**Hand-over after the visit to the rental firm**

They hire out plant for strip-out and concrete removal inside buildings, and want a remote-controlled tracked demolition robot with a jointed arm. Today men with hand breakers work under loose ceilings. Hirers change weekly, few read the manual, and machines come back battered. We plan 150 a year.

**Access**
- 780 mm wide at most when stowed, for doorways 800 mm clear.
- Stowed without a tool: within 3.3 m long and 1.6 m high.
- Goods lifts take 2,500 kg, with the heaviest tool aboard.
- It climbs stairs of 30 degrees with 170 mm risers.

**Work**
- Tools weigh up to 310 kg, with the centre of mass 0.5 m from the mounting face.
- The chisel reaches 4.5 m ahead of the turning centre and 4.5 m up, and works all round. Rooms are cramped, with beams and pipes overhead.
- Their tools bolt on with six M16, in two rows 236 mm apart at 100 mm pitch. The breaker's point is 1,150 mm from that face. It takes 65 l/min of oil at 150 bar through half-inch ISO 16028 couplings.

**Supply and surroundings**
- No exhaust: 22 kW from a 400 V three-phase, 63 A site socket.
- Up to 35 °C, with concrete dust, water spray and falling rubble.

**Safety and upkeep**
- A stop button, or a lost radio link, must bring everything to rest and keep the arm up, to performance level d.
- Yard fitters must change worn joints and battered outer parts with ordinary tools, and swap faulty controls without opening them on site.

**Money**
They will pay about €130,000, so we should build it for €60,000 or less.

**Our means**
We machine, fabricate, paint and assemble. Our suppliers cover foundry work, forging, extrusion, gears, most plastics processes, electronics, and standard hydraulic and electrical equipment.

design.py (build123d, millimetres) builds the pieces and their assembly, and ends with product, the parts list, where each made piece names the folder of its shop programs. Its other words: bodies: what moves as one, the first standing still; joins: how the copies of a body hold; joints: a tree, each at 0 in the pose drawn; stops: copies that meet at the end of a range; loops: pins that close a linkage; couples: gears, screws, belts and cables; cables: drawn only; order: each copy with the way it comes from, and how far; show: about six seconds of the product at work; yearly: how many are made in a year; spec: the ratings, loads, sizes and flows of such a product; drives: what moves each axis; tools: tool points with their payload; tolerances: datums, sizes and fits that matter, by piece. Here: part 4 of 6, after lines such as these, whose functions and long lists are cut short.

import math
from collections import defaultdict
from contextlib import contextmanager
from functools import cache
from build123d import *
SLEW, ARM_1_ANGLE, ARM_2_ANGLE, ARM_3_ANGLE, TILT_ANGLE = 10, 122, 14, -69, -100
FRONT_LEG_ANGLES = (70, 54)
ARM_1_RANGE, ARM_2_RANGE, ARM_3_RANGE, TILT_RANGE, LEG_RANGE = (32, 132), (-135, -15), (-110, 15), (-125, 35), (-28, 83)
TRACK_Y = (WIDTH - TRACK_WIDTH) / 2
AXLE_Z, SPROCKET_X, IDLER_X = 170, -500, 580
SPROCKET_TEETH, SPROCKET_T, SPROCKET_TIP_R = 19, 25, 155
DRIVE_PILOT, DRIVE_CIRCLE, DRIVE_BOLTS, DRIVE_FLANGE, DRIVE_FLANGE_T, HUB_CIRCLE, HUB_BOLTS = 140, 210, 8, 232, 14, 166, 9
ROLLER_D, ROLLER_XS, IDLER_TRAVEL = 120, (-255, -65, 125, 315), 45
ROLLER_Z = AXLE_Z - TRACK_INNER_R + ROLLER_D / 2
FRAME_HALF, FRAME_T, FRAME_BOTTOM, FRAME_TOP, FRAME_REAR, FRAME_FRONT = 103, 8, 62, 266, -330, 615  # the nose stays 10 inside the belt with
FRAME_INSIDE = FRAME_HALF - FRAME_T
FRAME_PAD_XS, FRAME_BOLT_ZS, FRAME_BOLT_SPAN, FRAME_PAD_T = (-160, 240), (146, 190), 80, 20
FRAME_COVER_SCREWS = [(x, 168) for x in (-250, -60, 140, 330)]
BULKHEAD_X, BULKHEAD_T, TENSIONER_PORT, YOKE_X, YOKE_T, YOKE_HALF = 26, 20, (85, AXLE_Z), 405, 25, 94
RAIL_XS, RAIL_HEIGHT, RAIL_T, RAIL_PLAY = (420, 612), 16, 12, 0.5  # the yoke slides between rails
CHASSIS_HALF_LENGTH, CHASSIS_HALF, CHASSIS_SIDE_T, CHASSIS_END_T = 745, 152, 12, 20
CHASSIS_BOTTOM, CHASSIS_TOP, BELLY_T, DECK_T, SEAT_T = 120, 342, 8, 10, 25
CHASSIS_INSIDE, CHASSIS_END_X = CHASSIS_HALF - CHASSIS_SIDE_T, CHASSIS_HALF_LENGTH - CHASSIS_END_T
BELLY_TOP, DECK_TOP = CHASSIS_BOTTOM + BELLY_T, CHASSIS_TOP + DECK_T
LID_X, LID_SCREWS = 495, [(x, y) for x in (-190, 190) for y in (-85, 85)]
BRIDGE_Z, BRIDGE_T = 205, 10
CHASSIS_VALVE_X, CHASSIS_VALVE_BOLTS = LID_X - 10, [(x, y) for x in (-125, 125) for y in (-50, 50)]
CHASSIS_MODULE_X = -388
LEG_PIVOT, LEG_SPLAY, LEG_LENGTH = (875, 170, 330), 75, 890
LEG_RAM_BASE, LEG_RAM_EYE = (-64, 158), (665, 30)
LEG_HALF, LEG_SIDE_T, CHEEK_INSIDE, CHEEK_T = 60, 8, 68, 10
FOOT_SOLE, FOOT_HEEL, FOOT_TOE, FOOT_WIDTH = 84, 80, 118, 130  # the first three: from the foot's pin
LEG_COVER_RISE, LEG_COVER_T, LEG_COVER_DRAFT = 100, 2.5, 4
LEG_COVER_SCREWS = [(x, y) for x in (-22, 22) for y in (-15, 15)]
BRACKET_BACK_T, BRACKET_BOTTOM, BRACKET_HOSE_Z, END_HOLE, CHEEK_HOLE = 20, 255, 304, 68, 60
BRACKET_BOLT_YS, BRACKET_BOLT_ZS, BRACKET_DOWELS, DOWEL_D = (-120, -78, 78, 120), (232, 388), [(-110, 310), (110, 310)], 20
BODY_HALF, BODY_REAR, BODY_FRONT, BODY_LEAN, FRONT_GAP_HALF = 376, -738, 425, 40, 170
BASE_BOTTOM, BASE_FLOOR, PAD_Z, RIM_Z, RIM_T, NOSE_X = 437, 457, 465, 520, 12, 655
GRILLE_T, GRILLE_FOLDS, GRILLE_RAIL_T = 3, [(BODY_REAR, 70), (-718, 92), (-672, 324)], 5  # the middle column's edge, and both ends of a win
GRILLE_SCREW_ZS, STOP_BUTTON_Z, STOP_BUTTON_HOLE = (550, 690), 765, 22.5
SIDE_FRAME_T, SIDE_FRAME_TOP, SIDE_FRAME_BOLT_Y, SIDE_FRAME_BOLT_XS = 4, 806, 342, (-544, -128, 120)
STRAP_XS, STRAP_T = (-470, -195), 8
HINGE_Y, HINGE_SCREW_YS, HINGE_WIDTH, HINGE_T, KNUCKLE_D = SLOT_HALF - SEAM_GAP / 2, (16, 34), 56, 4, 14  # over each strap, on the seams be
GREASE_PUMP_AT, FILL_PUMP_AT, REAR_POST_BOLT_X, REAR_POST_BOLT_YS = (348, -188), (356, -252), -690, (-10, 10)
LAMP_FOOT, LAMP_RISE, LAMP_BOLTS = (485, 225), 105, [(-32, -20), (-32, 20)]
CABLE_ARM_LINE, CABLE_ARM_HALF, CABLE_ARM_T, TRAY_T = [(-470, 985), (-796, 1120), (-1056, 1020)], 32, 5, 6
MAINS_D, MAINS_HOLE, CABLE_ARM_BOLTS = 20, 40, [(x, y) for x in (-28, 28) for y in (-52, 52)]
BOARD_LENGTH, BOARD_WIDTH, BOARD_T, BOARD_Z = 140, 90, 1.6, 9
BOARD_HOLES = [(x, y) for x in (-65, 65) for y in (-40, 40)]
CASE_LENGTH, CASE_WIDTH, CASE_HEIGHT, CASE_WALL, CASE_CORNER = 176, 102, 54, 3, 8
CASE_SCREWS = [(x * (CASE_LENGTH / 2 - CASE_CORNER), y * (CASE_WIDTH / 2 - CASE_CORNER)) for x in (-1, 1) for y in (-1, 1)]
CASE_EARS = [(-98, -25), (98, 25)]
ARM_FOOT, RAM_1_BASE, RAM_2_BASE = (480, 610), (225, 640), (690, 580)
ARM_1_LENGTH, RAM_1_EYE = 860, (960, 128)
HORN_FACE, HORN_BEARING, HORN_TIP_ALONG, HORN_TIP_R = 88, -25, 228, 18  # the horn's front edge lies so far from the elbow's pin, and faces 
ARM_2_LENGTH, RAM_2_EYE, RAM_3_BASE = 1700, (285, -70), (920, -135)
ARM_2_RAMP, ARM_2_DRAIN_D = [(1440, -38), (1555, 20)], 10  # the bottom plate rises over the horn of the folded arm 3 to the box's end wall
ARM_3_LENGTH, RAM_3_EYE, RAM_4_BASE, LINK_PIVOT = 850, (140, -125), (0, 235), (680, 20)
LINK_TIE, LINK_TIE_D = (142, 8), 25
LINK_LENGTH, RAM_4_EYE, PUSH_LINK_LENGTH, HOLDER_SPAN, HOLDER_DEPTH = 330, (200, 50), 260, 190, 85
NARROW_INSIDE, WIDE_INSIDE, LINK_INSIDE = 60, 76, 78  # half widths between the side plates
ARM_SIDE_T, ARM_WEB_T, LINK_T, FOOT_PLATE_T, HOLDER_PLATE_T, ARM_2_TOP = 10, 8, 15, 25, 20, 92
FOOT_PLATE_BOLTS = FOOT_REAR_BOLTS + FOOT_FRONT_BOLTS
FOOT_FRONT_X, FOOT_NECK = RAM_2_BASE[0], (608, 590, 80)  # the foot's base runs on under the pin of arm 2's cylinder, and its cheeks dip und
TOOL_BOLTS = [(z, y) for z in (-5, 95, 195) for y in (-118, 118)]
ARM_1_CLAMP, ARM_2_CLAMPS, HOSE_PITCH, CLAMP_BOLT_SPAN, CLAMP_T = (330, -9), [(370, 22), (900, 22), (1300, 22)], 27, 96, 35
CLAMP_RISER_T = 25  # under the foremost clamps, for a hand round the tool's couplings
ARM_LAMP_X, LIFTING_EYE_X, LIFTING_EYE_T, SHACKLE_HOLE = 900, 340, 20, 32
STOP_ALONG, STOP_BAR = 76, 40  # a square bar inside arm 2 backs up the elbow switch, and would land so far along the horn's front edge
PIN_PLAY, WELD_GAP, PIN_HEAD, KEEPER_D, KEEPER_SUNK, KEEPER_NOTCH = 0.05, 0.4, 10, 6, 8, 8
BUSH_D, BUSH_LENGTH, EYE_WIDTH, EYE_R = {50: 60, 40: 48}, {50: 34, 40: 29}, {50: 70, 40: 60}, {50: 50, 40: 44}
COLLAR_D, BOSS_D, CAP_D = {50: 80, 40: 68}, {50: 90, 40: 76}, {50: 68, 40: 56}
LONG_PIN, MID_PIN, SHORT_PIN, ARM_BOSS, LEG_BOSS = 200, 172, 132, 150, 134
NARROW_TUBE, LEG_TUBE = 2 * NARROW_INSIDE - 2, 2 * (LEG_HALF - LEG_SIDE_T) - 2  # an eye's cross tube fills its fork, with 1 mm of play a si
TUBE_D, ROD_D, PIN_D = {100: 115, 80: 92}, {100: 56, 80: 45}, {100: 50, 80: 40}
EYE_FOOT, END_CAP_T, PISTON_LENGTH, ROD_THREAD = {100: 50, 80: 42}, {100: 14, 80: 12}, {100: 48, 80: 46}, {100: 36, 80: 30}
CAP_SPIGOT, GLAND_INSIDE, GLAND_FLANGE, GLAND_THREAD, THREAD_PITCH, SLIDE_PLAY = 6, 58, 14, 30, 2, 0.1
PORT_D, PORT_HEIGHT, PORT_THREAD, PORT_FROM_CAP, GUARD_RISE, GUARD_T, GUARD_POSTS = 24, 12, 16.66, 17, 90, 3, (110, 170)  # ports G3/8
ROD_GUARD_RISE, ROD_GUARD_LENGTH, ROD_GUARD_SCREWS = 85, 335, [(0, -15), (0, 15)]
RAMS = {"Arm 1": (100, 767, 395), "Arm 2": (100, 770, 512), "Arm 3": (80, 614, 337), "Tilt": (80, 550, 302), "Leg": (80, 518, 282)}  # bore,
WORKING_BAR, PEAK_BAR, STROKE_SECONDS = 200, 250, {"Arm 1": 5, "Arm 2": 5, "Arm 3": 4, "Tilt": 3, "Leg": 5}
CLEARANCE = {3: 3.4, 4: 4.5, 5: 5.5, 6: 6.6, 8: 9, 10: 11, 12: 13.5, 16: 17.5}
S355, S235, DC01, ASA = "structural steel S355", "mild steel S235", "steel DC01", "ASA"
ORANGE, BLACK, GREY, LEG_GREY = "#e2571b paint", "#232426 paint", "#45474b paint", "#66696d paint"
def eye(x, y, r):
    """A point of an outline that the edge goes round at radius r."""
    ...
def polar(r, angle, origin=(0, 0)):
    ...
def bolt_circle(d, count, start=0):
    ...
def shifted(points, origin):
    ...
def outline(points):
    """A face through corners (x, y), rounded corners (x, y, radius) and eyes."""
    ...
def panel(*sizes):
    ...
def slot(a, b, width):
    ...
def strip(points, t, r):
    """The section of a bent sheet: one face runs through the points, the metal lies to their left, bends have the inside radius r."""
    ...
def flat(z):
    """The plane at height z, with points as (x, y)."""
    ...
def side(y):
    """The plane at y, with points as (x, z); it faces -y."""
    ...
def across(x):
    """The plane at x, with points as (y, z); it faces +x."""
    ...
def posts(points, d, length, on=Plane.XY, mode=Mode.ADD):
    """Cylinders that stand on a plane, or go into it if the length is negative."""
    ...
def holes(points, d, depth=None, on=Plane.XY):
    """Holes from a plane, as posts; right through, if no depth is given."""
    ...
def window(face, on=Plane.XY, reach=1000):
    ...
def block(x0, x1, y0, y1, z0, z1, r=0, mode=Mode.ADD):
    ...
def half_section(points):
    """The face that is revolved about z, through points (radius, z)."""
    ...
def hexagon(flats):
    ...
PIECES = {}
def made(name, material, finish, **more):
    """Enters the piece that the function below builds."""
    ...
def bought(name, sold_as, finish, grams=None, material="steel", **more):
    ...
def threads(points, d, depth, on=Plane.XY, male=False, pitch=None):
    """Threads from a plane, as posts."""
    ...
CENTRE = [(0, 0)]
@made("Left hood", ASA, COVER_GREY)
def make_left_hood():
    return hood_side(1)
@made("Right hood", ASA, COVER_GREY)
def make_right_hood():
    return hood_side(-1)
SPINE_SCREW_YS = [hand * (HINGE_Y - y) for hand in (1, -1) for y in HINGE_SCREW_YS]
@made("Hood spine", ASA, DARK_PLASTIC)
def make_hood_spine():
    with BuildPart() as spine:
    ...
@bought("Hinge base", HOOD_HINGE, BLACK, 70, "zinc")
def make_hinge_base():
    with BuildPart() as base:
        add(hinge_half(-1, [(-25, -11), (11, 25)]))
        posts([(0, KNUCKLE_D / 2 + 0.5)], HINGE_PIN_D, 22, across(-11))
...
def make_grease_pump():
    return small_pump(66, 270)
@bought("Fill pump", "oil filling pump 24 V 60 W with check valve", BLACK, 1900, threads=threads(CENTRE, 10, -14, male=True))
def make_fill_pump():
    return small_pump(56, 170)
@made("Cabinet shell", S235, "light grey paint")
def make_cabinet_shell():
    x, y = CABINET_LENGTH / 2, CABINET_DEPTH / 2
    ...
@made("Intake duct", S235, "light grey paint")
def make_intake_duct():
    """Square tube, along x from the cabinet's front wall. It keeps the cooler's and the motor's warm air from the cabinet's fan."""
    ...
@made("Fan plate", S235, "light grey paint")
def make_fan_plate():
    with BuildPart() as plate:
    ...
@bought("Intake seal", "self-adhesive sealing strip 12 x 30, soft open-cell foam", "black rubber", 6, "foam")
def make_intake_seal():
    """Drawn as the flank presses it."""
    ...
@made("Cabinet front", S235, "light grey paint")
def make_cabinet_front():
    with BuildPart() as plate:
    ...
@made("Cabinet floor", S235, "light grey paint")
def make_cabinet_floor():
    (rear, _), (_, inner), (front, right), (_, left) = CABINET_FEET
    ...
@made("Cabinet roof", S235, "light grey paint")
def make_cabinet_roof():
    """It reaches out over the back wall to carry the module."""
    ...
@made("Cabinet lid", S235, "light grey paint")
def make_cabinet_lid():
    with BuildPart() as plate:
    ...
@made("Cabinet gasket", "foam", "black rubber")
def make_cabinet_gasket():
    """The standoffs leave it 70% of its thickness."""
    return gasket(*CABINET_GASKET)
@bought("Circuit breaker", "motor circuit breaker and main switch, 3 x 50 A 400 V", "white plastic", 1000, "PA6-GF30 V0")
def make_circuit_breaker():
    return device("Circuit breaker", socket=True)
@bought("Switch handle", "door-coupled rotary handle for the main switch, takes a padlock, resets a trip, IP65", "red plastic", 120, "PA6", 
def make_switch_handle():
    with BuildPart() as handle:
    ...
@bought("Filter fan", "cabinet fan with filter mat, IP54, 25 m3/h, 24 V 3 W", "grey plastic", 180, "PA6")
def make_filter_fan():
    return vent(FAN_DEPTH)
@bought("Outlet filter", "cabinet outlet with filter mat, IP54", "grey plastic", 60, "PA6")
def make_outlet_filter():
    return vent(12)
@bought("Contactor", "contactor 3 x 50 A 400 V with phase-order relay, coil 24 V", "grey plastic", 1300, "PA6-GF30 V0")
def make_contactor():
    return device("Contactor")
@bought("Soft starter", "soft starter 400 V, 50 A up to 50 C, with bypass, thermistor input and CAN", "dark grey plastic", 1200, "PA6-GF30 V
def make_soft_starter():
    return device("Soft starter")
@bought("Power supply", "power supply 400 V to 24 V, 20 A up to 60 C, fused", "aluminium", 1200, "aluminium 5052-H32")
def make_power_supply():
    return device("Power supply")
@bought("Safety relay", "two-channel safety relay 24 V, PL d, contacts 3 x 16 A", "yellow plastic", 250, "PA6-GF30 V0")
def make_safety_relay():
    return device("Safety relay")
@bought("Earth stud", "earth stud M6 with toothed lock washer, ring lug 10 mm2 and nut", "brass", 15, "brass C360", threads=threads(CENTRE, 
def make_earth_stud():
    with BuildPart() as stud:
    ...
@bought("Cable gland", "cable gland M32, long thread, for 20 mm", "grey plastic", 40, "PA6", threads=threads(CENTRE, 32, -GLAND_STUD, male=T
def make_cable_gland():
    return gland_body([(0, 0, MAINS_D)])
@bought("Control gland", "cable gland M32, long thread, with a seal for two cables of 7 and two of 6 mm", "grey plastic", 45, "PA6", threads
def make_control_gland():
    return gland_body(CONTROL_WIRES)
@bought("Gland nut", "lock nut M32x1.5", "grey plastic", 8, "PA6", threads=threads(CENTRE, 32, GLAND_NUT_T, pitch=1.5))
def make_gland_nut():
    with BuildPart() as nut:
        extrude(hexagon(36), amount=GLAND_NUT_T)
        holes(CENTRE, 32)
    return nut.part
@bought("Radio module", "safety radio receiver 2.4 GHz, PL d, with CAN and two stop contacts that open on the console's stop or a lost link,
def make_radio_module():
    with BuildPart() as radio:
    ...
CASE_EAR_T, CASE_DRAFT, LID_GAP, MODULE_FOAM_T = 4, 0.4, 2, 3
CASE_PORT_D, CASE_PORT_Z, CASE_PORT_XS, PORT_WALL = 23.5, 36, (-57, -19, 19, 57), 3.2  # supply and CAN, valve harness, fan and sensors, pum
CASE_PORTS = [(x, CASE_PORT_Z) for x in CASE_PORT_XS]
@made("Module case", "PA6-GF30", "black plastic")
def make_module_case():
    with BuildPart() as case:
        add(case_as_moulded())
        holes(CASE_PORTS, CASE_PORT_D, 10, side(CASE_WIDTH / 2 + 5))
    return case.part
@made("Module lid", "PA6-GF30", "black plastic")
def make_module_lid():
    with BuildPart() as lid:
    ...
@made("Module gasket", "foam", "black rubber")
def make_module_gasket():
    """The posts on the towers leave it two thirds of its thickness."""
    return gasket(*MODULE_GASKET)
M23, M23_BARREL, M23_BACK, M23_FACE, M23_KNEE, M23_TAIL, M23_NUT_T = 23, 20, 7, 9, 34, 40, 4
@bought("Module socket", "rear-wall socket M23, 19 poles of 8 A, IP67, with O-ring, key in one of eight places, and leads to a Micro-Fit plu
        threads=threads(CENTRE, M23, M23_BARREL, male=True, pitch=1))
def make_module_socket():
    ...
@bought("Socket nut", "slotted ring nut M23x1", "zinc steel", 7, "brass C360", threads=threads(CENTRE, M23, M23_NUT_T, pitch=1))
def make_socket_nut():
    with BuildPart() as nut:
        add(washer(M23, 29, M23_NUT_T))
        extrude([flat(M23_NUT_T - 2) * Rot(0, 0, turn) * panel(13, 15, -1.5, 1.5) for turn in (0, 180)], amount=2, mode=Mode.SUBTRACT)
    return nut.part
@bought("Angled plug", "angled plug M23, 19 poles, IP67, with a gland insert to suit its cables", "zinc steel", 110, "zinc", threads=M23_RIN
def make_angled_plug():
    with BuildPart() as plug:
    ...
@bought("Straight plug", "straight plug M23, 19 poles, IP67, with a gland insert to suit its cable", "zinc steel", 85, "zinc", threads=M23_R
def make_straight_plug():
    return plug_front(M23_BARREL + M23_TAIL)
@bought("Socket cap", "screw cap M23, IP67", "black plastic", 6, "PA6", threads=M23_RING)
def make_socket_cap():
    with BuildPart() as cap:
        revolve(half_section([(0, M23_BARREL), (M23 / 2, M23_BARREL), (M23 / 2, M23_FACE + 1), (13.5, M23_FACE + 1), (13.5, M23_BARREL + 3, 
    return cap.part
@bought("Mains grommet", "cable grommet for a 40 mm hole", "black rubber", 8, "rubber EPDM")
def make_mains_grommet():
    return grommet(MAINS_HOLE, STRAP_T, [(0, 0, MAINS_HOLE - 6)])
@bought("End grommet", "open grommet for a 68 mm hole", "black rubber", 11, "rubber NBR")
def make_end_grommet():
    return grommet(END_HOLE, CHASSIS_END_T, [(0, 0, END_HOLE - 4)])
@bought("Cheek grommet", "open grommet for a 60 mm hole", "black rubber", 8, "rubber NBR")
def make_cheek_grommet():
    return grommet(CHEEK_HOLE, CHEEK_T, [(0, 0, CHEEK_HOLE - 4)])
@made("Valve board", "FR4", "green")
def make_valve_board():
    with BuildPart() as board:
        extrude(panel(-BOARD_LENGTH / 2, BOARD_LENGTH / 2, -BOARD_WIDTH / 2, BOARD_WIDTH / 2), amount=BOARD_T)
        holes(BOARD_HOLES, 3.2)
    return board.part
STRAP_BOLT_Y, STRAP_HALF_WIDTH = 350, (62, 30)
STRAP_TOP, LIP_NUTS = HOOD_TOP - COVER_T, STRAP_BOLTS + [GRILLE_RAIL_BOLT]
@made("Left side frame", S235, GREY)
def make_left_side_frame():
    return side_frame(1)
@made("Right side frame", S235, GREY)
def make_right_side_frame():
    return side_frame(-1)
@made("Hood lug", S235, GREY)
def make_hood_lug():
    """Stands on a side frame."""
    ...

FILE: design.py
def strap(k):
    """Arches over the power unit from one side frame to the other; x = 0 is its middle."""
    left = [(FRAME_Y - 8, SIDE_FRAME_TOP), (318, SIDE_FRAME_TOP), (310, 862), (188, STRAP_TOP - STRAP_T)]
    with BuildPart() as arch:
        extrude(Plane.YZ * strip([(-y, z) for y, z in left] + left[::-1], STRAP_T, 12), amount=STRAP_HALF_WIDTH[k], both=True)
        holes([(dx, hand * STRAP_BOLT_Y) for dx in (15 - STRAP_HALF_WIDTH[k], STRAP_HALF_WIDTH[k] - 15) for hand in (1, -1)], CLEARANCE[8])
        holes([(0, y) for y in SPINE_SCREW_YS], 6)
        for hand in (1, -1):
            window(slot(*[(0, hand * (HINGE_Y + y)) for y in HINGE_SCREW_YS], 16))  # for the nuts under the hood
        if k == 0:
            holes(CABLE_ARM_BOLTS, 8)
            holes(CENTRE, MAINS_HOLE)
    return arch.part


@made("Rear strap", S235, GREY)
def make_rear_strap():
    return strap(0)


@made("Front strap", S235, GREY)
def make_front_strap():
    return strap(1)


@made("Rear post", S235, GREY)
def make_rear_post():
    x = BODY_REAR + GRILLE_T
    with BuildPart() as post:
        extrude(Plane.XZ * strip([(x, GRILLE_SCREW_ZS[1] + 25), (x, PAD_Z), (REAR_POST_BOLT_X + 16, PAD_Z)], STRAP_T, 12), amount=20, both=True)
        holes([(0, z) for z in GRILLE_SCREW_ZS], 8, on=Plane.YZ)
        holes([(REAR_POST_BOLT_X, y) for y in REAR_POST_BOLT_YS], CLEARANCE[8])
    return post.part


# ---------------------------------------------------------------- Cable arm, lamps and stop button

CABLE_FOOT_T = 10
CABLE_ARM_Z = STRAP_TOP + CABLE_FOOT_T
CABLE_ARM_SLOPE = math.degrees(math.atan2(CABLE_ARM_LINE[1][1] - CABLE_ARM_LINE[0][1], CABLE_ARM_LINE[0][0] - CABLE_ARM_LINE[1][0]))
CABLE_TRAY = [(x, z - 22) for x, z in CABLE_ARM_LINE]
BEACON_AT = Pos(CABLE_TRAY[0][0], 0, CABLE_TRAY[0][1]) * Rot(0, 180 + CABLE_ARM_SLOPE, 0) * Pos(200, 0, 0)
TIP_SLOPE = math.degrees(math.atan2(CABLE_TRAY[1][1] - CABLE_TRAY[2][1], CABLE_TRAY[1][0] - CABLE_TRAY[2][0]))
RELIEF_AT, RELIEF_SCREWS, RELIEF_T = Pos(CABLE_TRAY[2][0], 0, CABLE_TRAY[2][1]) * Rot(0, -TIP_SLOPE, 0) * Pos(30, 0, TRAY_T), [(0, -16.5), (0, 16.5)], 34


@made("Cable arm side", S235, BLACK)
def make_cable_arm_side():
    (x0, z0), (x1, z1), (x2, z2) = CABLE_ARM_LINE
    between = lambda a, b, share: tuple(p + share * (q - p) for p, q in zip(a, b))
    with BuildPart() as plate:
        extrude(outline([(x0 - 42, CABLE_ARM_Z), (x0 + 42, CABLE_ARM_Z), (x0 + 42, z0 + 14, 20), (x1, z1 + 28, 80), eye(x2, z2, 26), (x1, z1 - 30, 60), (x0 - 42, z0 - 12, 10)]), amount=CABLE_ARM_T)
        for a, b in zip(CABLE_ARM_LINE, CABLE_ARM_LINE[1:]):
            for share in (0.22, 0.58):
                window(slot(between(a, b, share), between(a, b, share + 0.22), 16).moved(Pos(0, 6)))
    return plate.part


@made("Cable arm tray", S235, BLACK)
def make_cable_arm_tray():
    (x0, z0), knee, tip = CABLE_TRAY
    start = polar(50, 180 - CABLE_ARM_SLOPE, (x0, z0))
    with BuildPart() as tray:
        extrude(Plane.XZ * strip([tip, knee, start], TRAY_T, 40), amount=CABLE_ARM_HALF - CABLE_ARM_T, both=True)
        holes(CENTRE, WELD_NUT_HOLE, -10, Plane(BEACON_AT))
        holes(RELIEF_SCREWS, 6, -10, Plane(RELIEF_AT))
    return tray.part


@made("Cable arm foot", S235, BLACK)
def make_cable_arm_foot():
    with BuildPart() as plate:
        extrude(panel(-48, 48, -70, 70, 10), amount=CABLE_FOOT_T)
        holes(CABLE_ARM_BOLTS, CLEARANCE[8])
        holes(CENTRE, MAINS_HOLE + 8)
    return plate.part


@bought("Strain relief", "cable clamp DIN 3015 for 20 mm", "black plastic", 35, "PP")
def make_strain_relief():
    with BuildPart() as clamp:
        block(-15, 15, -25, 25, 0, RELIEF_T, 4)
        holes([(0, RELIEF_T / 2)], MAINS_D, on=Plane.YZ)
        holes(RELIEF_SCREWS, CLEARANCE[6])
    return clamp.part


BEACON_STUD = TRAY_T + WELD_NUT_T


@bought("Beacon", "LED beacon, amber, 24 V 6 W", "#ff7a1a plastic", 180, "PC", threads=threads(CENTRE, 8, -BEACON_STUD, male=True))
def make_beacon():
    with BuildPart() as beacon:
        revolve(half_section([(0, -BEACON_STUD), (4, -BEACON_STUD), (4, 0), (24, 0), (24, 14), (36, 18), (36, 30), (33, 30), (31, 72, 18), (0, 72)]), Axis.Z)
    return beacon.part


@bought("Mains plug", "plug IEC 60309, 63 A 400 V, 3 phases and earth", "red plastic", 800, "PA6")
def make_mains_plug():
    """Hangs on the cable, which enters at z = 0."""
    with BuildPart() as plug:
        revolve(half_section([(0, 0), (20, 0), (24, -40), (42, -70), (42, -160), (52, -164), (52, -182), (35, -182), (35, -245), (31, -245), (31, -185), (0, -185)]), Axis.Z)
        posts(bolt_circle(36, 4), 8, -50, flat(-185))
    return plug.part


WORK_LAMP, LAMP_BRACKET_T = "LED work lamp 24 V 18 W", 5


@made("Lamp bracket", S235, BLACK)
def make_lamp_bracket():
    """Its visor guards the lamp."""
    with BuildPart() as bracket:
        extrude(Plane.XZ * strip([(-50, 0), (0, 0), (0, LAMP_RISE + 42), (62, LAMP_RISE + 42)], LAMP_BRACKET_T, 5), amount=38, both=True)
        holes(LAMP_BOLTS, CLEARANCE[8], 10)
        holes([(0, LAMP_RISE)], CLEARANCE[8], on=Plane.YZ)
    return bracket.part


@bought("Work lamp", WORK_LAMP, BLACK, 380, "aluminium A380", threads=threads(CENTRE, 8, 16))
def make_work_lamp():
    with BuildPart() as lamp:
        block(-30, 30, -30, 30, 0, 22, 8)
        block(-36, 36, -36, 36, 22, 52, 10)
        block(-31, 31, -31, 31, 46, 52, 6, Mode.SUBTRACT)
        holes(CENTRE, 8, 16)
    return lamp.part


@bought("Lamp lens", WORK_LAMP, "white plastic", 30, "PC")
def make_lamp_lens():
    with BuildPart() as lens:
        block(-31, 31, -31, 31, 46, 51, 6)
    return lens.part


@bought("Stop button", "emergency stop button 22 mm, two opening contacts, 24 V 2 A", "red plastic", 70, "PA6", threads=threads(CENTRE, 22, -16, male=True, pitch=1))
def make_stop_button():
    with BuildPart() as button:
        revolve(half_section([(0, -45), (10, -45), (10, -16), (11, -16), (11, 0), (16, 0), (16, 4), (11, 4), (11, 7), (20, 7), (20, 16, 6), (0, 16)]), Axis.Z)
    return button.part


@bought("Button nut", "ring nut M22x1", "black plastic", 4, "PA6", threads=threads(CENTRE, 22, 6, pitch=1))
def make_button_nut():
    with BuildPart() as nut:
        extrude(hexagon(27), amount=6)
        holes(CENTRE, 22)
    return nut.part


# ---------------------------------------------------------------- Arm: welded boxes, line-bored

FOOT_TOP = PAD_Z + FOOT_PLATE_T
CLAMP_BOLTS = [(0, -CLAMP_BOLT_SPAN / 2), (0, CLAMP_BOLT_SPAN / 2)]


@made("Foot cheek", S355, ORANGE)
def make_foot_cheek():
    with BuildPart() as plate:
        extrude(outline([(FOOT_PAD[0] + 18, FOOT_TOP), (FOOT_FRONT_X - 10, FOOT_TOP), eye(*RAM_2_BASE, 50), FOOT_NECK, eye(*ARM_FOOT, 68), (350, 665, 150), eye(*RAM_1_BASE, 56)]), amount=LINK_T)
        seat([RAM_1_BASE, ARM_FOOT, RAM_2_BASE], COLLAR_D[50])
        window(slot((258, 542), (298, 546), 64))  # for the hoses
    return plate.part


@made("Foot base", S355, ORANGE)
def make_foot_base():
    with BuildPart() as plate:
        extrude(panel(FOOT_PAD[0] + 10, FOOT_FRONT_X, FOOT_PAD[2] + 6, FOOT_PAD[3] - 6, 16), amount=FOOT_PLATE_T)
        holes(FOOT_PLATE_BOLTS, CLEARANCE[16])
    return plate.part


@made("Foot rib", S355, ORANGE)
def make_foot_rib():
    with BuildPart() as plate:
        extrude(panel(-WIDE_INSIDE, WIDE_INSIDE, FOOT_TOP, FOOT_TOP + 90), amount=LINK_T)
    return plate.part


ELBOW_SWITCH_AT, ELBOW_SWITCH_D, ELBOW_SWITCH_LENGTH = polar(95, 34, (ARM_1_LENGTH, 0)), 12, 26  # arm 2's side plate covers it 6 degrees before the bar would land
ARM_2_STOP_AT = Rot(0, 0, HORN_BEARING - ARM_2_RANGE[1]) * Pos(HORN_FACE + STOP_BAR / 2, STOP_ALONG)


def on_horn(along, inside=0):
    """A point (x, z) of arm 1, so far along the horn's front edge and so far inside it."""
    return polar(along, HORN_BEARING + 90, polar(HORN_FACE - inside, HORN_BEARING, (ARM_1_LENGTH, 0)))

@made("Arm 1 side", S355, ORANGE)
def make_arm_1_side():
    """It sweeps back to a round knee under the elbow, and ends in a pointed horn for its cylinder."""
    front = [(320, -93, 700), (670, -24, 320), (ARM_1_LENGTH - 10, -68, 70), (*on_horn(-25), 70)]
    back = [(915, 174, 120), (820, 106, 110), (670, 118, 280), (370, 59, 500)]
    with BuildPart() as plate:
        extrude(outline([eye(0, 0, 62), *front, eye(*on_horn(HORN_TIP_ALONG, HORN_TIP_R), HORN_TIP_R), *back]), amount=ARM_SIDE_T)
        seat([(0, 0), (ARM_1_LENGTH, 0)], BOSS_D[50])
        seat([RAM_1_EYE], COLLAR_D[50])
        holes(shifted(CLAMP_BOLTS, ARM_1_CLAMP), 8)
        holes([ELBOW_SWITCH_AT], ELBOW_SWITCH_D)
    return plate.part


@made("Arm 1 front", S355, ORANGE)
def make_arm_1_front():
    return web([(18, -54), (320, -77), (670, -14), (ARM_1_LENGTH - 18, -52)], ARM_WEB_T, NARROW_INSIDE, 320)


@made("Arm 1 back", S355, ORANGE)
def make_arm_1_back():
    return web([(18, 46), (380, 44), (680, 70), (ARM_1_LENGTH, 47)], ARM_WEB_T, NARROW_INSIDE, 320)


@made("Arm 2 stop", S355, ORANGE)
def make_arm_2_stop():
    """Welded all round between arm 2's side plates; z runs along it."""
    with BuildPart() as bar:
        extrude(panel(-STOP_BAR / 2, STOP_BAR / 2, -STOP_BAR / 2, STOP_BAR / 2), amount=WIDE_INSIDE, both=True)
    return bar.part


@bought("Elbow switch", "inductive switch M12x1 with shoulder, range 6 mm, 24 V, NPN, opens near steel, IP69K", "stainless steel 304", 30,
        threads=threads(CENTRE, ELBOW_SWITCH_D, -ARM_SIDE_T - 2, male=True, pitch=1))
def make_elbow_switch():
    """Screwed into arm 1's right side plate from inside; its face is 4 from arm 2's."""
    with BuildPart() as switch:
        extrude(hexagon(17), amount=6)
        posts(CENTRE, ELBOW_SWITCH_D, ARM_SIDE_T + 2 + ELBOW_SWITCH_LENGTH, flat(-ARM_SIDE_T - 2))
    return switch.part


@made("Arm 2 side", S355, ORANGE)
def make_arm_2_side():
    with BuildPart() as plate:
        extrude(outline([eye(0, 0, 62), eye(*RAM_2_EYE, 55), (480, -108, 600), (700, -80, 200), eye(*RAM_3_BASE, 50), (1070, -66, 200), (1520, -42, 300),
                         eye(ARM_2_LENGTH, 0, 58), (1590, ARM_2_TOP, 200), (110, ARM_2_TOP, 150)]), amount=ARM_SIDE_T)
        seat([(0, 0), RAM_2_EYE, (ARM_2_LENGTH, 0)], COLLAR_D[50])
        seat([RAM_3_BASE], COLLAR_D[40])
        holes([p for at in ARM_2_CLAMPS for p in shifted(CLAMP_BOLTS, at)], 8)
    return plate.part


ARM_2_DECK = ARM_2_TOP - 4


@made("Arm 2 top", S355, ORANGE)
def make_arm_2_top():
    with BuildPart() as plate:
        block(120, 1570, -WIDE_INSIDE, WIDE_INSIDE, ARM_2_DECK - ARM_WEB_T, ARM_2_DECK)
        holes(shifted(LAMP_BOLTS, (ARM_LAMP_X, 0)), 8)
    return plate.part


@made("Arm 2 bottom", S355, ORANGE)
def make_arm_2_bottom():
    """Its front end turns up to the top plate, and closes the box where the wrist's fork twists it."""
    low, high = (Vector(x, 0, z) for x, z in ARM_2_RAMP)
    with BuildPart() as plate:
        add(web([(205, 66), (440, 10), (560, -72), (800, -72), *ARM_2_RAMP, (high.X, ARM_2_DECK - ARM_WEB_T)], ARM_WEB_T, WIDE_INSIDE))
        holes(CENTRE, ARM_2_DRAIN_D, on=Plane((low + high) / 2, z_dir=(high - low).rotate(Axis.Y, 90)))
    return plate.part


@made("Lifting eye", S355, ORANGE)
def make_lifting_eye():
    """Stands across arm 2, over the folded machine's centre of mass; takes a shackle of 3.25 t."""
    with BuildPart() as plate:
        extrude(outline([(-WIDE_INSIDE, 0), (WIDE_INSIDE, 0), (WIDE_INSIDE, 12), eye(0, 38, 38), (-WIDE_INSIDE, 12)]), amount=LIFTING_EYE_T)
        holes([(0, 38)], SHACKLE_HOLE)
    return plate.part


@made("Arm 3 side", S355, ORANGE)
def make_arm_3_side():
    with BuildPart() as plate:
        extrude(outline([eye(0, 0, 62), eye(*RAM_3_EYE, 50), (250, 0, 110), (LINK_PIVOT[0], -38, 600), eye(ARM_3_LENGTH, 0, 52), (LINK_PIVOT[0], 82, 300), (400, 128, 600), (120, 166, 120),
                         eye(*RAM_4_BASE, 50), (-42, 120, 150)]), amount=ARM_SIDE_T)
        seat(CENTRE, BOSS_D[50])
        seat([LINK_PIVOT, (ARM_3_LENGTH, 0)], BOSS_D[40])
        seat([RAM_3_EYE, RAM_4_BASE], COLLAR_D[40])
    return plate.part


@made("Arm 3 back", S355, ORANGE)
def make_arm_3_back():
    return web([(-16, 52), (8, 150), (400, 113), (LINK_PIVOT[0], 67), (ARM_3_LENGTH - 8, 40)], ARM_WEB_T, NARROW_INSIDE)


@made("Arm 3 belly", S355, ORANGE)
def make_arm_3_belly():
    return web([(48, -26), (250, 8), (LINK_PIVOT[0], -31), (ARM_3_LENGTH - 24, -42)], ARM_WEB_T, NARROW_INSIDE)


@made("Tilt link", S355, ORANGE)
def make_tilt_link():
    with BuildPart() as plate:
        extrude(outline([eye(0, 0, 46), (RAM_4_EYE[0] - 20, -22, 300), eye(LINK_LENGTH, 0, 46), eye(*RAM_4_EYE, 48)]), amount=LINK_T)
        seat([(0, 0), RAM_4_EYE, (LINK_LENGTH, 0)], COLLAR_D[40])
        seat([LINK_TIE], LINK_TIE_D)
    return plate.part


@made("Link tie", S355, ORANGE)
def make_link_tie():
    with BuildPart() as bar:
        posts(CENTRE, LINK_TIE_D, 2 * (LINK_INSIDE + LINK_T), flat(-LINK_INSIDE - LINK_T))
    return bar.part


@made("Push link", S355, GREY)
def make_push_link():
    with BuildPart() as bar:
        with BuildSketch():
            with Locations((0, 0), (PUSH_LINK_LENGTH, 0)):
                Circle(EYE_R[40])
            Rectangle(PUSH_LINK_LENGTH, 32, align=(Align.MIN, Align.CENTER))
            fillet(vertices().filter_by(lambda v: abs(abs(v.Y) - 16) < 0.01), 20)
        extrude(amount=EYE_WIDTH[40] / 2, both=True)
        holes([(0, 0), (PUSH_LINK_LENGTH, 0)], EYE_BORE[40])
    return bar.part


@made("Holder side", S355, GREY)
def make_holder_side():
    with BuildPart() as plate:
        extrude(outline([eye(0, 0, 46), (HOLDER_DEPTH, -30), (HOLDER_DEPTH, HOLDER_SPAN + 30), eye(0, HOLDER_SPAN, 46), (0, HOLDER_SPAN / 2, 60)]), amount=LINK_T)
        seat([(0, 0), (0, HOLDER_SPAN)], COLLAR_D[40])
    return plate.part


@made("Holder plate", S355, GREY)
def make_holder_plate():
    """The tool is bolted on here."""
    with BuildPart() as plate:
        extrude(panel(-142, 142, -38, HOLDER_SPAN + 38, 16), amount=HOLDER_PLATE_T)
        holes([(y, z) for z, y in TOOL_BOLTS], CLEARANCE[16])
    return plate.part


HOSE_DS = (17, 22, 17)
HOSE_RISE = CLAMP_T / 2


@bought("Hose clamp", "triple hose clamp DIN 3015, 17, 22 and 17 mm, with cover plate", "black plastic", 160, "PP")
def make_hose_clamp():
    with BuildPart() as clamp:
        block(-24, 24, -58, 58, 0, CLAMP_T, 5)
        for k, d in enumerate(HOSE_DS):
            holes([((k - 1) * HOSE_PITCH, HOSE_RISE)], d + 0.4, on=Plane.YZ)
        holes(CLAMP_BOLTS, CLEARANCE[8])
    return clamp.part


@made("Clamp riser", S235, ORANGE)
def make_clamp_riser():
    with BuildPart() as plate:
        block(-24, 24, -62, 62, 0, CLAMP_RISER_T, 5)
        holes(CLAMP_BOLTS, CLEARANCE[8])
    return plate.part


@bought("Grease coupling", "quick coupling for grease, 1/4 inch, with clamp stem", "zinc steel", 130)
def make_grease_coupling():
    """Lies beside the right tool coupling, and ends the breaker's grease line."""
    with BuildPart() as coupling:
        revolve(half_section([(0, -48), (8.7, -48), (8.7, 0), (9.5, 0), (9.5, 16), (6, 18), (6, 40), (0, 40)]), Axis.Z)
    return coupling.part


@bought("Tool coupling", "flat-face coupling ISO 16028, 1/2 inch, with clamp stem", "zinc steel", 520)
def make_tool_coupling():
    """Its stem lies in the foremost hose clamp; z = 0 is that clamp's front face."""
    with BuildPart() as coupling:
        revolve(half_section([(0, -48), (11.2, -48), (11.2, 0), (12, 0), (12, 90), (19, 96), (19, 158), (17, 160), (0, 160)]), Axis.Z)
        extrude(flat(74) * hexagon(27), amount=16)
    return coupling.part


# ---------------------------------------------------------------- Putting it together: places, bodies, joints and the order

PLACES, BODIES, STEPS = defaultdict(list), defaultdict(list), [[]]
JOINS, JOINTS, STOPS, LOOPS, COUPLES, DRIVES = [], [], [], [], [], []
UP, DOWN, AHEAD, BEHIND, LEFT, RIGHT = (0, 0, 1), (0, 0, -1), (1, 0, 0), (-1, 0, 0), (0, 1, 0), (0, -1, 0)


def point(frame, at=(0, 0, 0)):
    return [round(v, 3) for v in (frame * Pos(*at)).position]


def heading(frame, way):
    return [round(v, 6) for v in (frame * Pos(*way)).position - frame.position]


def copies(piece, shape):
    return [at * shape for at in PLACES[piece]]


def enter(piece, body, at):
    PLACES[piece].append(at)
    BODIES[body].append(f"{piece}-{len(PLACES[piece])}")
    return BODIES[body][-1]


def step(names, frame, way, travel):
    """way: where it comes from, or a list of straight moves from its place outward."""
    STEPS[-1].append({"put": names, **({"path": [heading(frame, move) for move in way]} if isinstance(way, list) else {"from": heading(frame, way), "travel": travel})})


def fit(piece, body, at, way=UP, travel=300):
    name = enter(piece, body, at)
    step([name], at, way, travel)
    return name


def fit_all(piece, body, places, way=UP, travel=100):
    names = [enter(piece, body, at) for at in places]
    step(names, places[0], way, travel)
    return names


def fit_unit(parts, at, way=UP, travel=300):
    """The parts of one bought unit, each on its body."""
    names = [enter(piece, body, at) for piece, body in parts]
    step(names, at, way, travel)
    return names

def screws(kind, d, length, body, frame, points, way_out=None):
    """Screws whose heads bear on the frame's xy plane. way_out: further moves, in that frame, once they are out of their holes."""
    size = f"{d}x{length}" if kind == "Tapping screw" else f"M{d}x{length}"
    PIECES[f"{kind} {size}"] = {"bought": f"{STANDARDS[kind]} {size}"}
    return fit_all(f"{kind} {size}", body, [frame * Pos(*p) for p in points], [(0, 0, length + 2), *way_out] if way_out else UP, length + 2)


def cover_screws(length, frame, points):
    fit_all("Washer M8", "slew", [frame * Pos(*p) for p in points], travel=10)
    screws("Button screw", 8, length, "slew", frame * Pos(0, 0, WASHER_T), points)


@contextmanager
def group(name, frame=Location(), way=None, travel=500):
    """What is built aside, and then comes in as one."""
    STEPS.append([])
    yield
    steps = STEPS.pop()
    STEPS[-1].append({"group": name, "steps": steps})
    step([f"@{name}"], frame, way or UP, travel)


def join(how, first, *others):
    JOINS.extend([first, other, how] for other in others)


def link(frame, at, angle):
    """The frame of a link that is pinned at (x, z) and rises by that angle."""
    return frame * Pos(at[0], 0, at[1]) * Rot(0, -angle, 0)


def outward(frame, hand, y, at=(0, 0)):
    """At (x, z) and y to the left or right, with z pointing away from the middle."""
    return frame * Pos(at[0], hand * y, at[1]) * Rot(-90 * hand, 0, 0)


def seen_from(frame, other, at):
    """The point (x, z) of another link, in this frame."""
    p = (frame.inverse() * other * Pos(at[0], 0, at[1])).position
    return (p.X, p.Z)


def slope(a, b):
    return math.degrees(math.atan2(b[1] - a[1], b[0] - a[0]))


def hinge(name, on, frame, axis=RIGHT, span=None, pose=0, **more):
    JOINTS.append({"name": name, "type": "hinge", "on": on, "moves": name, "at": point(frame), "axis": heading(frame, axis), **({"range": [round(end - pose, 1) for end in span]} if span else {}), **more})


def drive(joint, by, rated, peak, speed, brake=True):
    DRIVES.append({"joint": joint, "by": by, "rated": round(rated), "peak": round(peak), "speed": speed, "brake": brake})


def bushes(host, body, frame, at, d, width):
    for hand in (1, -1):
        join("press", host, fit(f"Bush {d}", body, outward(frame, hand, width / 2 - BUSH_LENGTH[d], at), travel=60))


def cross_tube(host, body, frame, at, d, length):
    """Welds a tube through an eye, and presses the bushes into its ends."""
    tube = fit(f"Eye tube {d}x{length}", body, outward(frame, 1, 0, at), travel=length)
    join("weld", host, tube)
    bushes(tube, body, frame, at, d, length)


COLLAR_ENDS = {}


def spot(frame):
    return tuple(round(v, 1) for v in point(frame))


def collars(piece, plate, body, frame, hand, *points):
    _, inside, pin_length = COLLARS[piece]
    names = fit_all(piece, body, [outward(frame, hand, inside, at) for at in points], travel=120)
    join("weld", plate, *names)
    COLLAR_ENDS.update({spot(outward(frame, hand, pin_length / 2, at)): name for at, name in zip(points, names)})


def end_cap_bolted(body, at, d):
    fit(f"Pin cap {d}", body, at, travel=40)
    fit("Lock washer M12", body, at * Pos(0, 0, PIN_HEAD), travel=10)
    screws("Bolt", 12, 25, body, at * Pos(0, 0, PIN_HEAD + LOCK_WASHER_T), CENTRE)


def pinned(body, frame, at, d, length, hand=-1):
    """A pin goes in from one side, where a keeper stops its turning; its cap is bolted on from the other."""
    head = outward(frame, hand, length / 2, at)
    fit(f"Pin {d}x{length}", body, head, travel=length + 10)
    join("press", COLLAR_ENDS[spot(head)], fit("Keeper", body, head * Pos(*keeper_at(d), -KEEPER_SUNK), travel=20))
    end_cap_bolted(body, outward(frame, -hand, length / 2, at), d)
    fit("Grease nipple", body, head * Pos(0, 0, PIN_HEAD), travel=20)


def box(name, body, frame, plate, inside, t, bosses, webs, forks, bars=()):
    """Two side plates with bosses, webs and bars between them. bosses: piece, pin, length, place; forks: collar, places; bars: piece, place."""
    with group(name):
        right = fit(plate, body, frame * side(-inside).location)
        tubes = [fit(piece, body, outward(frame, 1, 0, at)) for piece, _, _, at in bosses]
        between = [fit(piece, body, frame, LEFT) for piece in webs] + [fit(piece, body, at, DOWN) for piece, at in bars]
        left = fit(plate, body, frame * side(inside + t).location, DOWN)
        for hand, wall in ((-1, right), (1, left)):
            join("weld", wall, *tubes, *between)
            for piece, *points in forks:
                collars(piece, wall, body, frame, hand, *points)
    for tube, (_, d, length, at) in zip(tubes, bosses):
        bushes(tube, body, frame, at, d, length)


RAM_FRAMES, HOLDS = {}, {}
TURNED_VALVES = ["Arm 2"]  # the valve at the cap end faces the rod, so that its hose stays above the outriggers as the turret slews


def cylinder(ram, name, on, to, frame, base, end, tubes, roll, way, cover=None, rod_eye=None):
    """A cylinder from base to end, both (x, z) in the frame; tubes: the widths of its eyes; roll turns its ports about its axis; cover: the barrel's guard."""
    bore, closed, stroke = RAMS[ram]
    d, length, outer, inner = PIN_D[bore], math.dist(base, end), f"{name} barrel", f"{name} rod"
    at = link(frame, base, slope(base, end))
    tube = at * Rot(0, 90, roll) * Pos(0, 0, EYE_FOOT[bore] + END_CAP_T[bore])
    mouth, ram_at = tube * Pos(0, 0, tube_length(ram)), tube * Pos(0, 0, CAP_SPIGOT + length - closed)
    ports = [tube * Pos(TUBE_D[bore] / 2, 0, z) * Rot(0, 90, 180) for z in port_zs(ram)]
    valves = [port * Pos(0, 0, PORT_HEIGHT) * Rot(0, 0, turn) for port, turn in zip(ports, (180 * (ram in TURNED_VALVES), 0))]
    with group(f"{name} cylinder", frame, way):
        with group(f"{name} barrel weldment"):
            shell = fit(f"{ram} barrel", outer, tube)
            cap = fit(f"End cap {bore}", outer, tube, DOWN, 60)
            foot = fit(f"Eye {bore}", outer, at * Rot(90, 0, 180), AHEAD, 60)
            join("weld", cap, shell, foot)
            join("weld", shell, *fit_all("Port boss", outer, ports, travel=40))
            if cover:
                join("weld", shell, *fit_all("Guard post", outer, [at * Pos(x, 0, TUBE_D[bore] / 2) for x in GUARD_POSTS]))
        cross_tube(foot, outer, at, (0, 0), d, tubes[0])
        with group(f"{name} ram", tube, UP, length):
            bar = fit(f"{ram} rod", inner, ram_at * Pos(0, 0, PISTON_LENGTH[bore]))
            head = fit(rod_eye or f"Eye {bore}", inner, at * Pos(length, 0, 0) * Rot(90, 0, 0), AHEAD, 60)
            join("weld", bar, head)
            cross_tube(head, inner, at, (length, 0), d, tubes[1])
            with group(f"{name} gland with seals", tube, DOWN, length):
                guide = fit(f"Gland {bore}", outer, mouth)
                fit(f"Rod seal {bore}", outer, mouth * Pos(0, 0, ROD_SEAL_Z), DOWN, 60)
                fit(f"Wiper {bore}", outer, mouth * Pos(0, 0, WIPER_Z), UP, 40)
                fit(f"Back-up ring {bore}", outer, mouth * Pos(0, 0, O_RING_Z + O_RING[1]), DOWN, 40)
                fit(f"Gland ring {bore}", outer, mouth * Pos(0, 0, O_RING_Z + O_RING[1] / 2), DOWN, 40)
            fit(f"Piston ring {bore}", inner, ram_at * Pos(0, 0, PISTON_LENGTH[bore] + LAND_RING_Z + LAND_RING[1] / 2), DOWN, 60)
            plunger = fit(f"Piston {bore}", inner, ram_at, DOWN, 80)
            fit("Set screw M8x12", inner, outward(ram_at, -1, ROD_THREAD[bore] / 2 + 12, (0, SET_SCREW_Z)), travel=40)
            fit(f"Piston seal {bore}", inner, ram_at * Pos(0, 0, PISTON_SEAL_Z), DOWN, 60)
        fit_all("Holding valve", outer, valves, travel=40)
        if rod_eye == "Guard eye":
            fit("Rod guard", inner, at * Pos(length, 0, 0))
            screws("Button screw", 8, 16, inner, at * Pos(length, 0, ROD_GUARD_RISE + GUARD_T), ROD_GUARD_SCREWS)
        if cover:
            fit(cover, outer, at)
            screws("Button screw", 8, 16, outer, at * Pos(0, 0, GUARD_RISE + GUARD_T), GUARD_SCREWS)
    ends = [round(closed - length, 2), round(closed + stroke - length, 2)]
    hinge(outer, on, at)
    JOINTS.append({"name": inner, "type": "slide", "on": outer, "moves": inner, "at": point(mouth), "axis": heading(at, AHEAD), "range": ends})
    STOPS.extend({"joint": inner, "at": limit, "between": [plunger, stop]} for limit, stop in zip(ends, (cap, guide)))
    LOOPS.append({"between": [inner, to], "at": point(at, (length, 0, 0)), "axis": heading(at, RIGHT)})
    RAM_FRAMES[name] = (outer, at, valves)
    HOLDS[name] = [shell, plunger]  # what holds is the oil between them, shut in by the two holding valves
    area = math.pi / 4 * bore ** 2  # pushing; pulling gives 68% of it
    drive(inner, [shell, plunger], WORKING_BAR / 10 * area, PEAK_BAR / 10 * area, round(stroke / STROKE_SECONDS[ram]))


MODULES = []


def socket_at(module, k):
    return outward(module, 1, (CASE_WIDTH - CASE_WALL - PORT_WALL) / 2, CASE_PORTS[k])


def control_module(name, body, at, plugs, way=UP, plug_way=()):
    """It is built and shut on the bench; on the machine it takes two screws and its plugs. plug_way: further moves, once a plug is off its socket."""
    lid_at, sockets = at * Pos(0, 0, CASE_HEIGHT + LID_GAP), [socket_at(at, k) for k in range(len(CASE_PORTS))]
    MODULES.append((body, at))
    with group(name, at, way):
        fit("Module case", body, at)
        fit("Valve board", body, at * Pos(0, 0, BOARD_Z), travel=60)
        screws("Tapping screw", 2.9, 6.5, body, at * Pos(0, 0, BOARD_Z + BOARD_T), BOARD_HOLES)
        fit_all("Module socket", body, sockets, [(0, 0, -M23_BARREL - 1), (0, -60, 0)])
        fit_all("Socket nut", body, [socket * Pos(0, 0, PORT_WALL) for socket in sockets], travel=M23_BARREL)
        with group(f"{name} lid", at, UP, 40):
            join("glue", fit("Module lid", body, lid_at), fit("Module gasket", body, lid_at * Pos(0, 0, -MODULE_FOAM_T), DOWN, 20))
        screws("Tapping screw", 3.5, 13, body, lid_at * Pos(0, 0, CASE_WALL), CASE_SCREWS)
    screws("Button screw", 6, 10, body, at * Pos(0, 0, CASE_EAR_T), CASE_EARS)
    for piece, socket in zip(plugs, sockets):
        fit(piece, body, socket, [(0, 0, M23_BARREL - M23_FACE + 2), *plug_way])


MACHINE = Rot(0, 0, 180)
TURRET = MACHINE * Rot(0, 0, SLEW)
ARM_1 = link(TURRET, ARM_FOOT, ARM_1_ANGLE)
ARM_2 = link(ARM_1, (ARM_1_LENGTH, 0), ARM_2_ANGLE - ARM_1_ANGLE)
ARM_3 = link(ARM_2, (ARM_2_LENGTH, 0), ARM_3_ANGLE - ARM_2_ANGLE)
HOLDER = link(ARM_3, (ARM_3_LENGTH, 0), TILT_ANGLE)
HOLDER_PIN = seen_from(ARM_3, HOLDER, (0, HOLDER_SPAN))
LINK_REACH = math.dist(LINK_PIVOT, HOLDER_PIN)
LINK = link(ARM_3, LINK_PIVOT, slope(LINK_PIVOT, HOLDER_PIN) + math.degrees(math.acos((LINK_LENGTH ** 2 + LINK_REACH ** 2 - PUSH_LINK_LENGTH ** 2) / (2 * LINK_LENGTH * LINK_REACH))))
PUSH_LINK = link(LINK, (LINK_LENGTH, 0), slope((LINK_LENGTH, 0), seen_from(LINK, HOLDER, (0, HOLDER_SPAN))))
LEG_DOWN = -math.degrees(math.asin((LEG_PIVOT[2] - FOOT_SOLE) / LEG_LENGTH))  # the foot lies on the floor
FOOT_HANGS = -7  # off the ground it swings until its heel lies by the leg
SIDES = {1: "left", -1: "right"}
FRONT_LEGS_DOWN = {f"front {name} leg": math.ceil(LEG_DOWN - angle) for name, angle in zip(SIDES.values(), FRONT_LEG_ANGLES)}
FRONT_FEET_LEVEL = {f"{leg} foot": round(-LEG_DOWN - FOOT_HANGS) for leg in FRONT_LEGS_DOWN}


def build_chassis():
    body, frame = "chassis", MACHINE
    with group("chassis weldment"):
        belly = fit("Belly plate", body, frame)
        walls = [fit("Chassis side", body, frame * side(y).location, way) for y, way in ((CHASSIS_HALF, DOWN), (-CHASSIS_INSIDE, UP))]
        bridge = fit("Union bridge", body, frame * Pos(0, 0, BRIDGE_Z))
        ends = [fit("Chassis end", body, frame * Rot(0, 0, turn) * across(CHASSIS_END_X).location) for turn in (0, 180)]
        deck = fit("Deck plate", body, frame * Pos(0, 0, CHASSIS_TOP))
        ring_seat = fit("Ring seat", body, frame * Pos(0, 0, DECK_TOP))
        join("weld", ring_seat, deck, fit("Seat floor", body, frame * Pos(0, 0, DECK_TOP)))
        for wall, y, way in zip(walls, (CHASSIS_HALF + FRAME_PAD_T, -CHASSIS_HALF), (DOWN, UP)):
            join("weld", wall, belly, bridge, deck, *ends, *fit_all("Frame pad", body, [frame * side(y).location * Pos(x, 0) for x in FRAME_PAD_XS], way))


def build_track(hand):
    name, yoke, middle = f"{SIDES[hand]} track", f"{SIDES[hand]} yoke", MACHINE * Pos(0, hand * TRACK_Y, 0)
    wheel_at = outward(MACHINE, hand, CHASSIS_HALF, (SPROCKET_X, AXLE_Z)) * Rot(0, 0, 180)
    flange = wheel_at * Rot(0, 0, 90 * hand - 90)
    idler_at, ram_at = outward(middle, 1, 0, (IDLER_X, AXLE_Z)), middle * Pos(BULKHEAD_X + BULKHEAD_T, 0, AXLE_Z) * across(0).location
    with group(f"{name} frame", middle, (0, hand, 0)):
        channel = fit(f"{SIDES[hand].title()} track frame", "chassis", middle)
        join("weld", channel, fit("Bulkhead", "chassis", middle * across(BULKHEAD_X).location, RIGHT))
        rise = (YOKE_WIDTH + RAIL_HEIGHT) / 2 + RAIL_PLAY
        for y in (FRAME_INSIDE, RAIL_T - FRAME_INSIDE):
            join("weld", channel, *fit_all("Idler rail", "chassis", [middle * side(y).location * Pos(0, AXLE_Z + z) for z in (-rise, rise)], AHEAD, 300))
    screws("Cap screw", 16, 25, "chassis", outward(middle, hand, -FRAME_INSIDE), [(x, -hand * z) for x, z in FRAME_BOLTS], [(0, 0, 250)])
    with group(f"{name} tensioner", middle, AHEAD, 750):
        tensioner = fit_unit([("Tensioner", "chassis"), ("Tensioner rod", yoke)], ram_at)
        fit("Idler yoke", yoke, middle * Pos(0, 0, AXLE_Z), AHEAD)
        screws("Bolt", 16, 45, yoke, middle * across(YOKE_X + YOKE_T).location, [(0, AXLE_Z)])
        _, idler = fit_unit([("Idler axle", yoke), ("Idler", f"{SIDES[hand]} idler")], idler_at, AHEAD)
        for out in (1, -1):
            screws("Cap screw", 16, 45, yoke, outward(middle, out, YOKE_HALF, (IDLER_X, AXLE_Z)), CENTRE)
    screws("Bolt", 16, 45, "chassis", ram_at * Pos(0, 0, -BULKHEAD_T) * Rot(180, 0, 0), CENTRE)
    wheels = {f"{SIDES[hand]} idler": idler}
    for k, x in enumerate(ROLLER_XS, 1):
        roller = f"{SIDES[hand]} roller {k}"
        _, wheels[roller] = fit_unit([("Roller axle", "chassis"), ("Roller", roller)], outward(middle, 1, 0, (x, ROLLER_Z)), LEFT, 150)
        hinge(roller, "chassis", middle * Pos(x, 0, ROLLER_Z), LEFT)
    for out in (1, -1):
        screws("Bolt", 16, 30, "chassis", outward(middle, out, FRAME_HALF, (0, ROLLER_Z)), [(x, 0) for x in ROLLER_XS])
    fit("Release valve", "chassis", outward(middle, hand, TENSIONER_HALF, TENSIONER_PORT), travel=90)
    fit("Frame cover", "chassis", middle * side(hand * FRAME_HALF + 3 * (hand > 0)).location, (0, 0, -hand), 50)
    screws("Button screw", 8, 12, "chassis", outward(middle, hand, FRAME_HALF + 3), [(x, -hand * z) for x, z in FRAME_COVER_SCREWS])
    unit = [enter("Travel motor", "chassis", flange), enter("Travel hub", name, wheel_at)]
    step(unit, flange, UP, 300)
    screws("Cap screw", 10, 25, "chassis", flange * Pos(0, 0, DRIVE_FLANGE_T), DRIVE_HOLES)
    sprocket = fit("Sprocket", name, wheel_at * Pos(0, 0, HUB_FACE), travel=200)
    screws("Cap screw", 10, 40, name, wheel_at * Pos(0, 0, HUB_FACE + SPROCKET_T), HUB_HOLES)
    belt = enter("Track", "chassis", middle)  # it runs round its wheels, and the machine rolls on it
    STEPS[-1].append({"put": [belt], "in_place": "wound"})  # it is endless, and levered on with the idler drawn back
    JOINTS.append({"name": yoke, "type": "slide", "on": "chassis", "moves": yoke, "at": point(idler_at), "axis": heading(middle, AHEAD), "range": [-IDLER_TRAVEL, 0], "holds_by": tensioner})
    STOPS.extend([{"joint": yoke, "at": -IDLER_TRAVEL, "between": tensioner}, {"joint": yoke, "at": 0, "between": [idler, belt]}])
    hinge(name, "chassis", middle * Pos(SPROCKET_X, 0, AXLE_Z), LEFT)
    hinge(f"{SIDES[hand]} idler", yoke, middle * Pos(IDLER_X, 0, AXLE_Z), LEFT)
    COUPLES.extend({"follows": joint, "drive": name, "between": [wheel, sprocket], "belt": belt} for joint, wheel in wheels.items())
    drive(name, unit, 1200, 1400, 330)


def build_leg(name, root, angle, head):
    frame, foot = link(root, (0, 0), angle), f"{name} foot"
    sole, ram_base = link(frame, (LEG_LENGTH, 0), -LEG_DOWN if angle == LEG_DOWN else FOOT_HANGS), seen_from(frame, root, LEG_RAM_BASE)
    rod_end = link(frame, LEG_RAM_EYE, slope(ram_base, LEG_RAM_EYE))
    with group(name, frame, AHEAD):
        box(f"{name} weldment", name, frame, "Leg side", LEG_HALF - LEG_SIDE_T, LEG_SIDE_T, [("Leg boss", 40, LEG_BOSS, (0, 0))], ["Leg bottom", "Leg top"], [("Leg ram collar", LEG_RAM_EYE), ("Leg collar", (LEG_LENGTH, 0))])
        with group(foot, sole, DOWN, 200):
            join("weld", fit("Foot block", foot, sole * Rot(90, 0, 0)), fit("Foot lug", foot, sole * Rot(90, 0, 90), AHEAD))
        pinned(name, frame, (LEG_LENGTH, 0), 40, SHORT_PIN, head)
        cylinder("Leg", name, "chassis", name, frame, ram_base, LEG_RAM_EYE, (LEG_BOSS, LEG_TUBE), 180, [(-10, 0, 30), (0, 0, 400)], "Leg guard", "Cover eye")
        pinned(name, frame, LEG_RAM_EYE, 40, SHORT_PIN, head)
        fit("Leg cover", f"{name} rod", rod_end)
        screws("Button screw", 8, 16, f"{name} rod", rod_end * Pos(0, 0, LEG_COVER_RISE + LEG_COVER_T), LEG_COVER_SCREWS)
    for at in ((0, 0), LEG_RAM_BASE):
        pinned("chassis", root, at, 40, MID_PIN, head)
    hinge(name, "chassis", frame, span=LEG_RANGE, pose=angle, holds_by=HOLDS[name], **({"after": {"slew": -SLEW}} if "rear" in name else {}))  # the rear ones fold up on both sides of the cable arm
    hinge(foot, name, sole, slack=True)


def build_outriggers(end, turn, angles):
    frame, body = MACHINE * Rot(0, 0, turn), "chassis"
    fit("End grommet", body, frame * Pos(CHASSIS_END_X, 0, BRACKET_HOSE_Z) * Rot(0, -90, 0), travel=30)
    dowels = fit_all("Dowel", body, [frame * across(CHASSIS_END_X).location * Pos(*p) for p in BRACKET_DOWELS], travel=30)
    join("press", f"Chassis end-{1 + bool(turn)}", *dowels)
    with group(f"{end} outriggers", frame, AHEAD):
        with group(f"{end} bracket"):
            inner = fit("Inner cheek", body, frame)
            ribs = fit_all("Bracket diaphragm", body, [frame * Pos(0, 0, z) for z in DIAPHRAGM_ZS], AHEAD)
            outer = fit("Outer cheek", body, frame, AHEAD)
            join("weld", outer, *ribs)
            back = fit("Bracket back", body, frame * across(CHASSIS_HALF_LENGTH).location, DOWN)
            join("weld", inner, *ribs, back)
            for hand in (1, -1):
                gussets = fit_all("Bracket gusset", body, [frame * Pos(0, 0, z + DIAPHRAGM_T / 2) * Rot(90 - 90 * hand, 0, 0) for z in DIAPHRAGM_ZS], LEFT)
                upright = fit("Bracket web", body, frame * side(hand * BRACKET_WEB_Y + BRACKET_WEB_T * (hand > 0)).location, (0, 0, -hand), 100)
                for plate in (back, inner):
                    join("weld", plate, *gussets, upright)
                join("weld", upright, *gussets)
                for plate, out in ((inner, hand), (outer, -hand)):
                    collars("Cheek collar", plate, body, frame * leg_root(hand), out, (0, 0), LEG_RAM_BASE)
        fit("Cheek grommet", body, frame * Pos(INNER_CHEEK_X + CHEEK_T, 0, BRACKET_HOSE_Z) * Rot(0, 90, 0), DOWN, 50)
        for hand, angle in zip((1, -1), angles):
            build_leg(f"{end} {SIDES[-hand if turn else hand]} leg", frame * leg_root(hand), angle, -hand)
    screws("Cap screw", 16, 40, body, frame * across(INNER_CHEEK_X).location, LOWER_BRACKET_BOLTS)
    screws("Cap screw", 16, 40, body, frame * across(CHASSIS_END_X).location * Rot(0, 180, 0), UPPER_BRACKET_BOLTS)


def build_undercarriage():
    build_chassis()
    for hand in SIDES:
        build_track(hand)
    build_outriggers("front", 0, FRONT_LEG_ANGLES)
    build_outriggers("rear", 180, (LEG_DOWN, LEG_DOWN))
    floor = MACHINE * Pos(0, 0, BELLY_TOP)
    with group("chassis valve", MACHINE, [(0, 0, 30), (20, 0, 0), (0, 0, 400)]):
        fit("Chassis valve", "chassis", floor * Pos(CHASSIS_VALVE_X, 0))
        fit("Reducing valve", "chassis", floor * Pos(CHASSIS_VALVE_X, 0) * CARTRIDGE_SEAT.location, travel=60)
    screws("Cap screw", 8, 18, "chassis", floor * Pos(CHASSIS_VALVE_X, 0, 10), CHASSIS_VALVE_BOLTS)
    control_module("chassis module", "chassis", floor * Pos(CHASSIS_MODULE_X, 0) * Rot(0, 0, -90), ["Straight plug"] * 2 + ["Socket cap"] * 2, [(0, 0, 10), (0, -10, 0), (0, 0, 400)],
                   [(0, -80, 0), (0, 0, -110), (0, -400, 0)])
    for x in (-LID_X, LID_X):
        fit("Chassis lid", "chassis", MACHINE * Pos(x, 0, DECK_TOP))
        screws("Button screw", 8, 12, "chassis", MACHINE * Pos(x, 0, DECK_TOP + 3), LID_SCREWS)
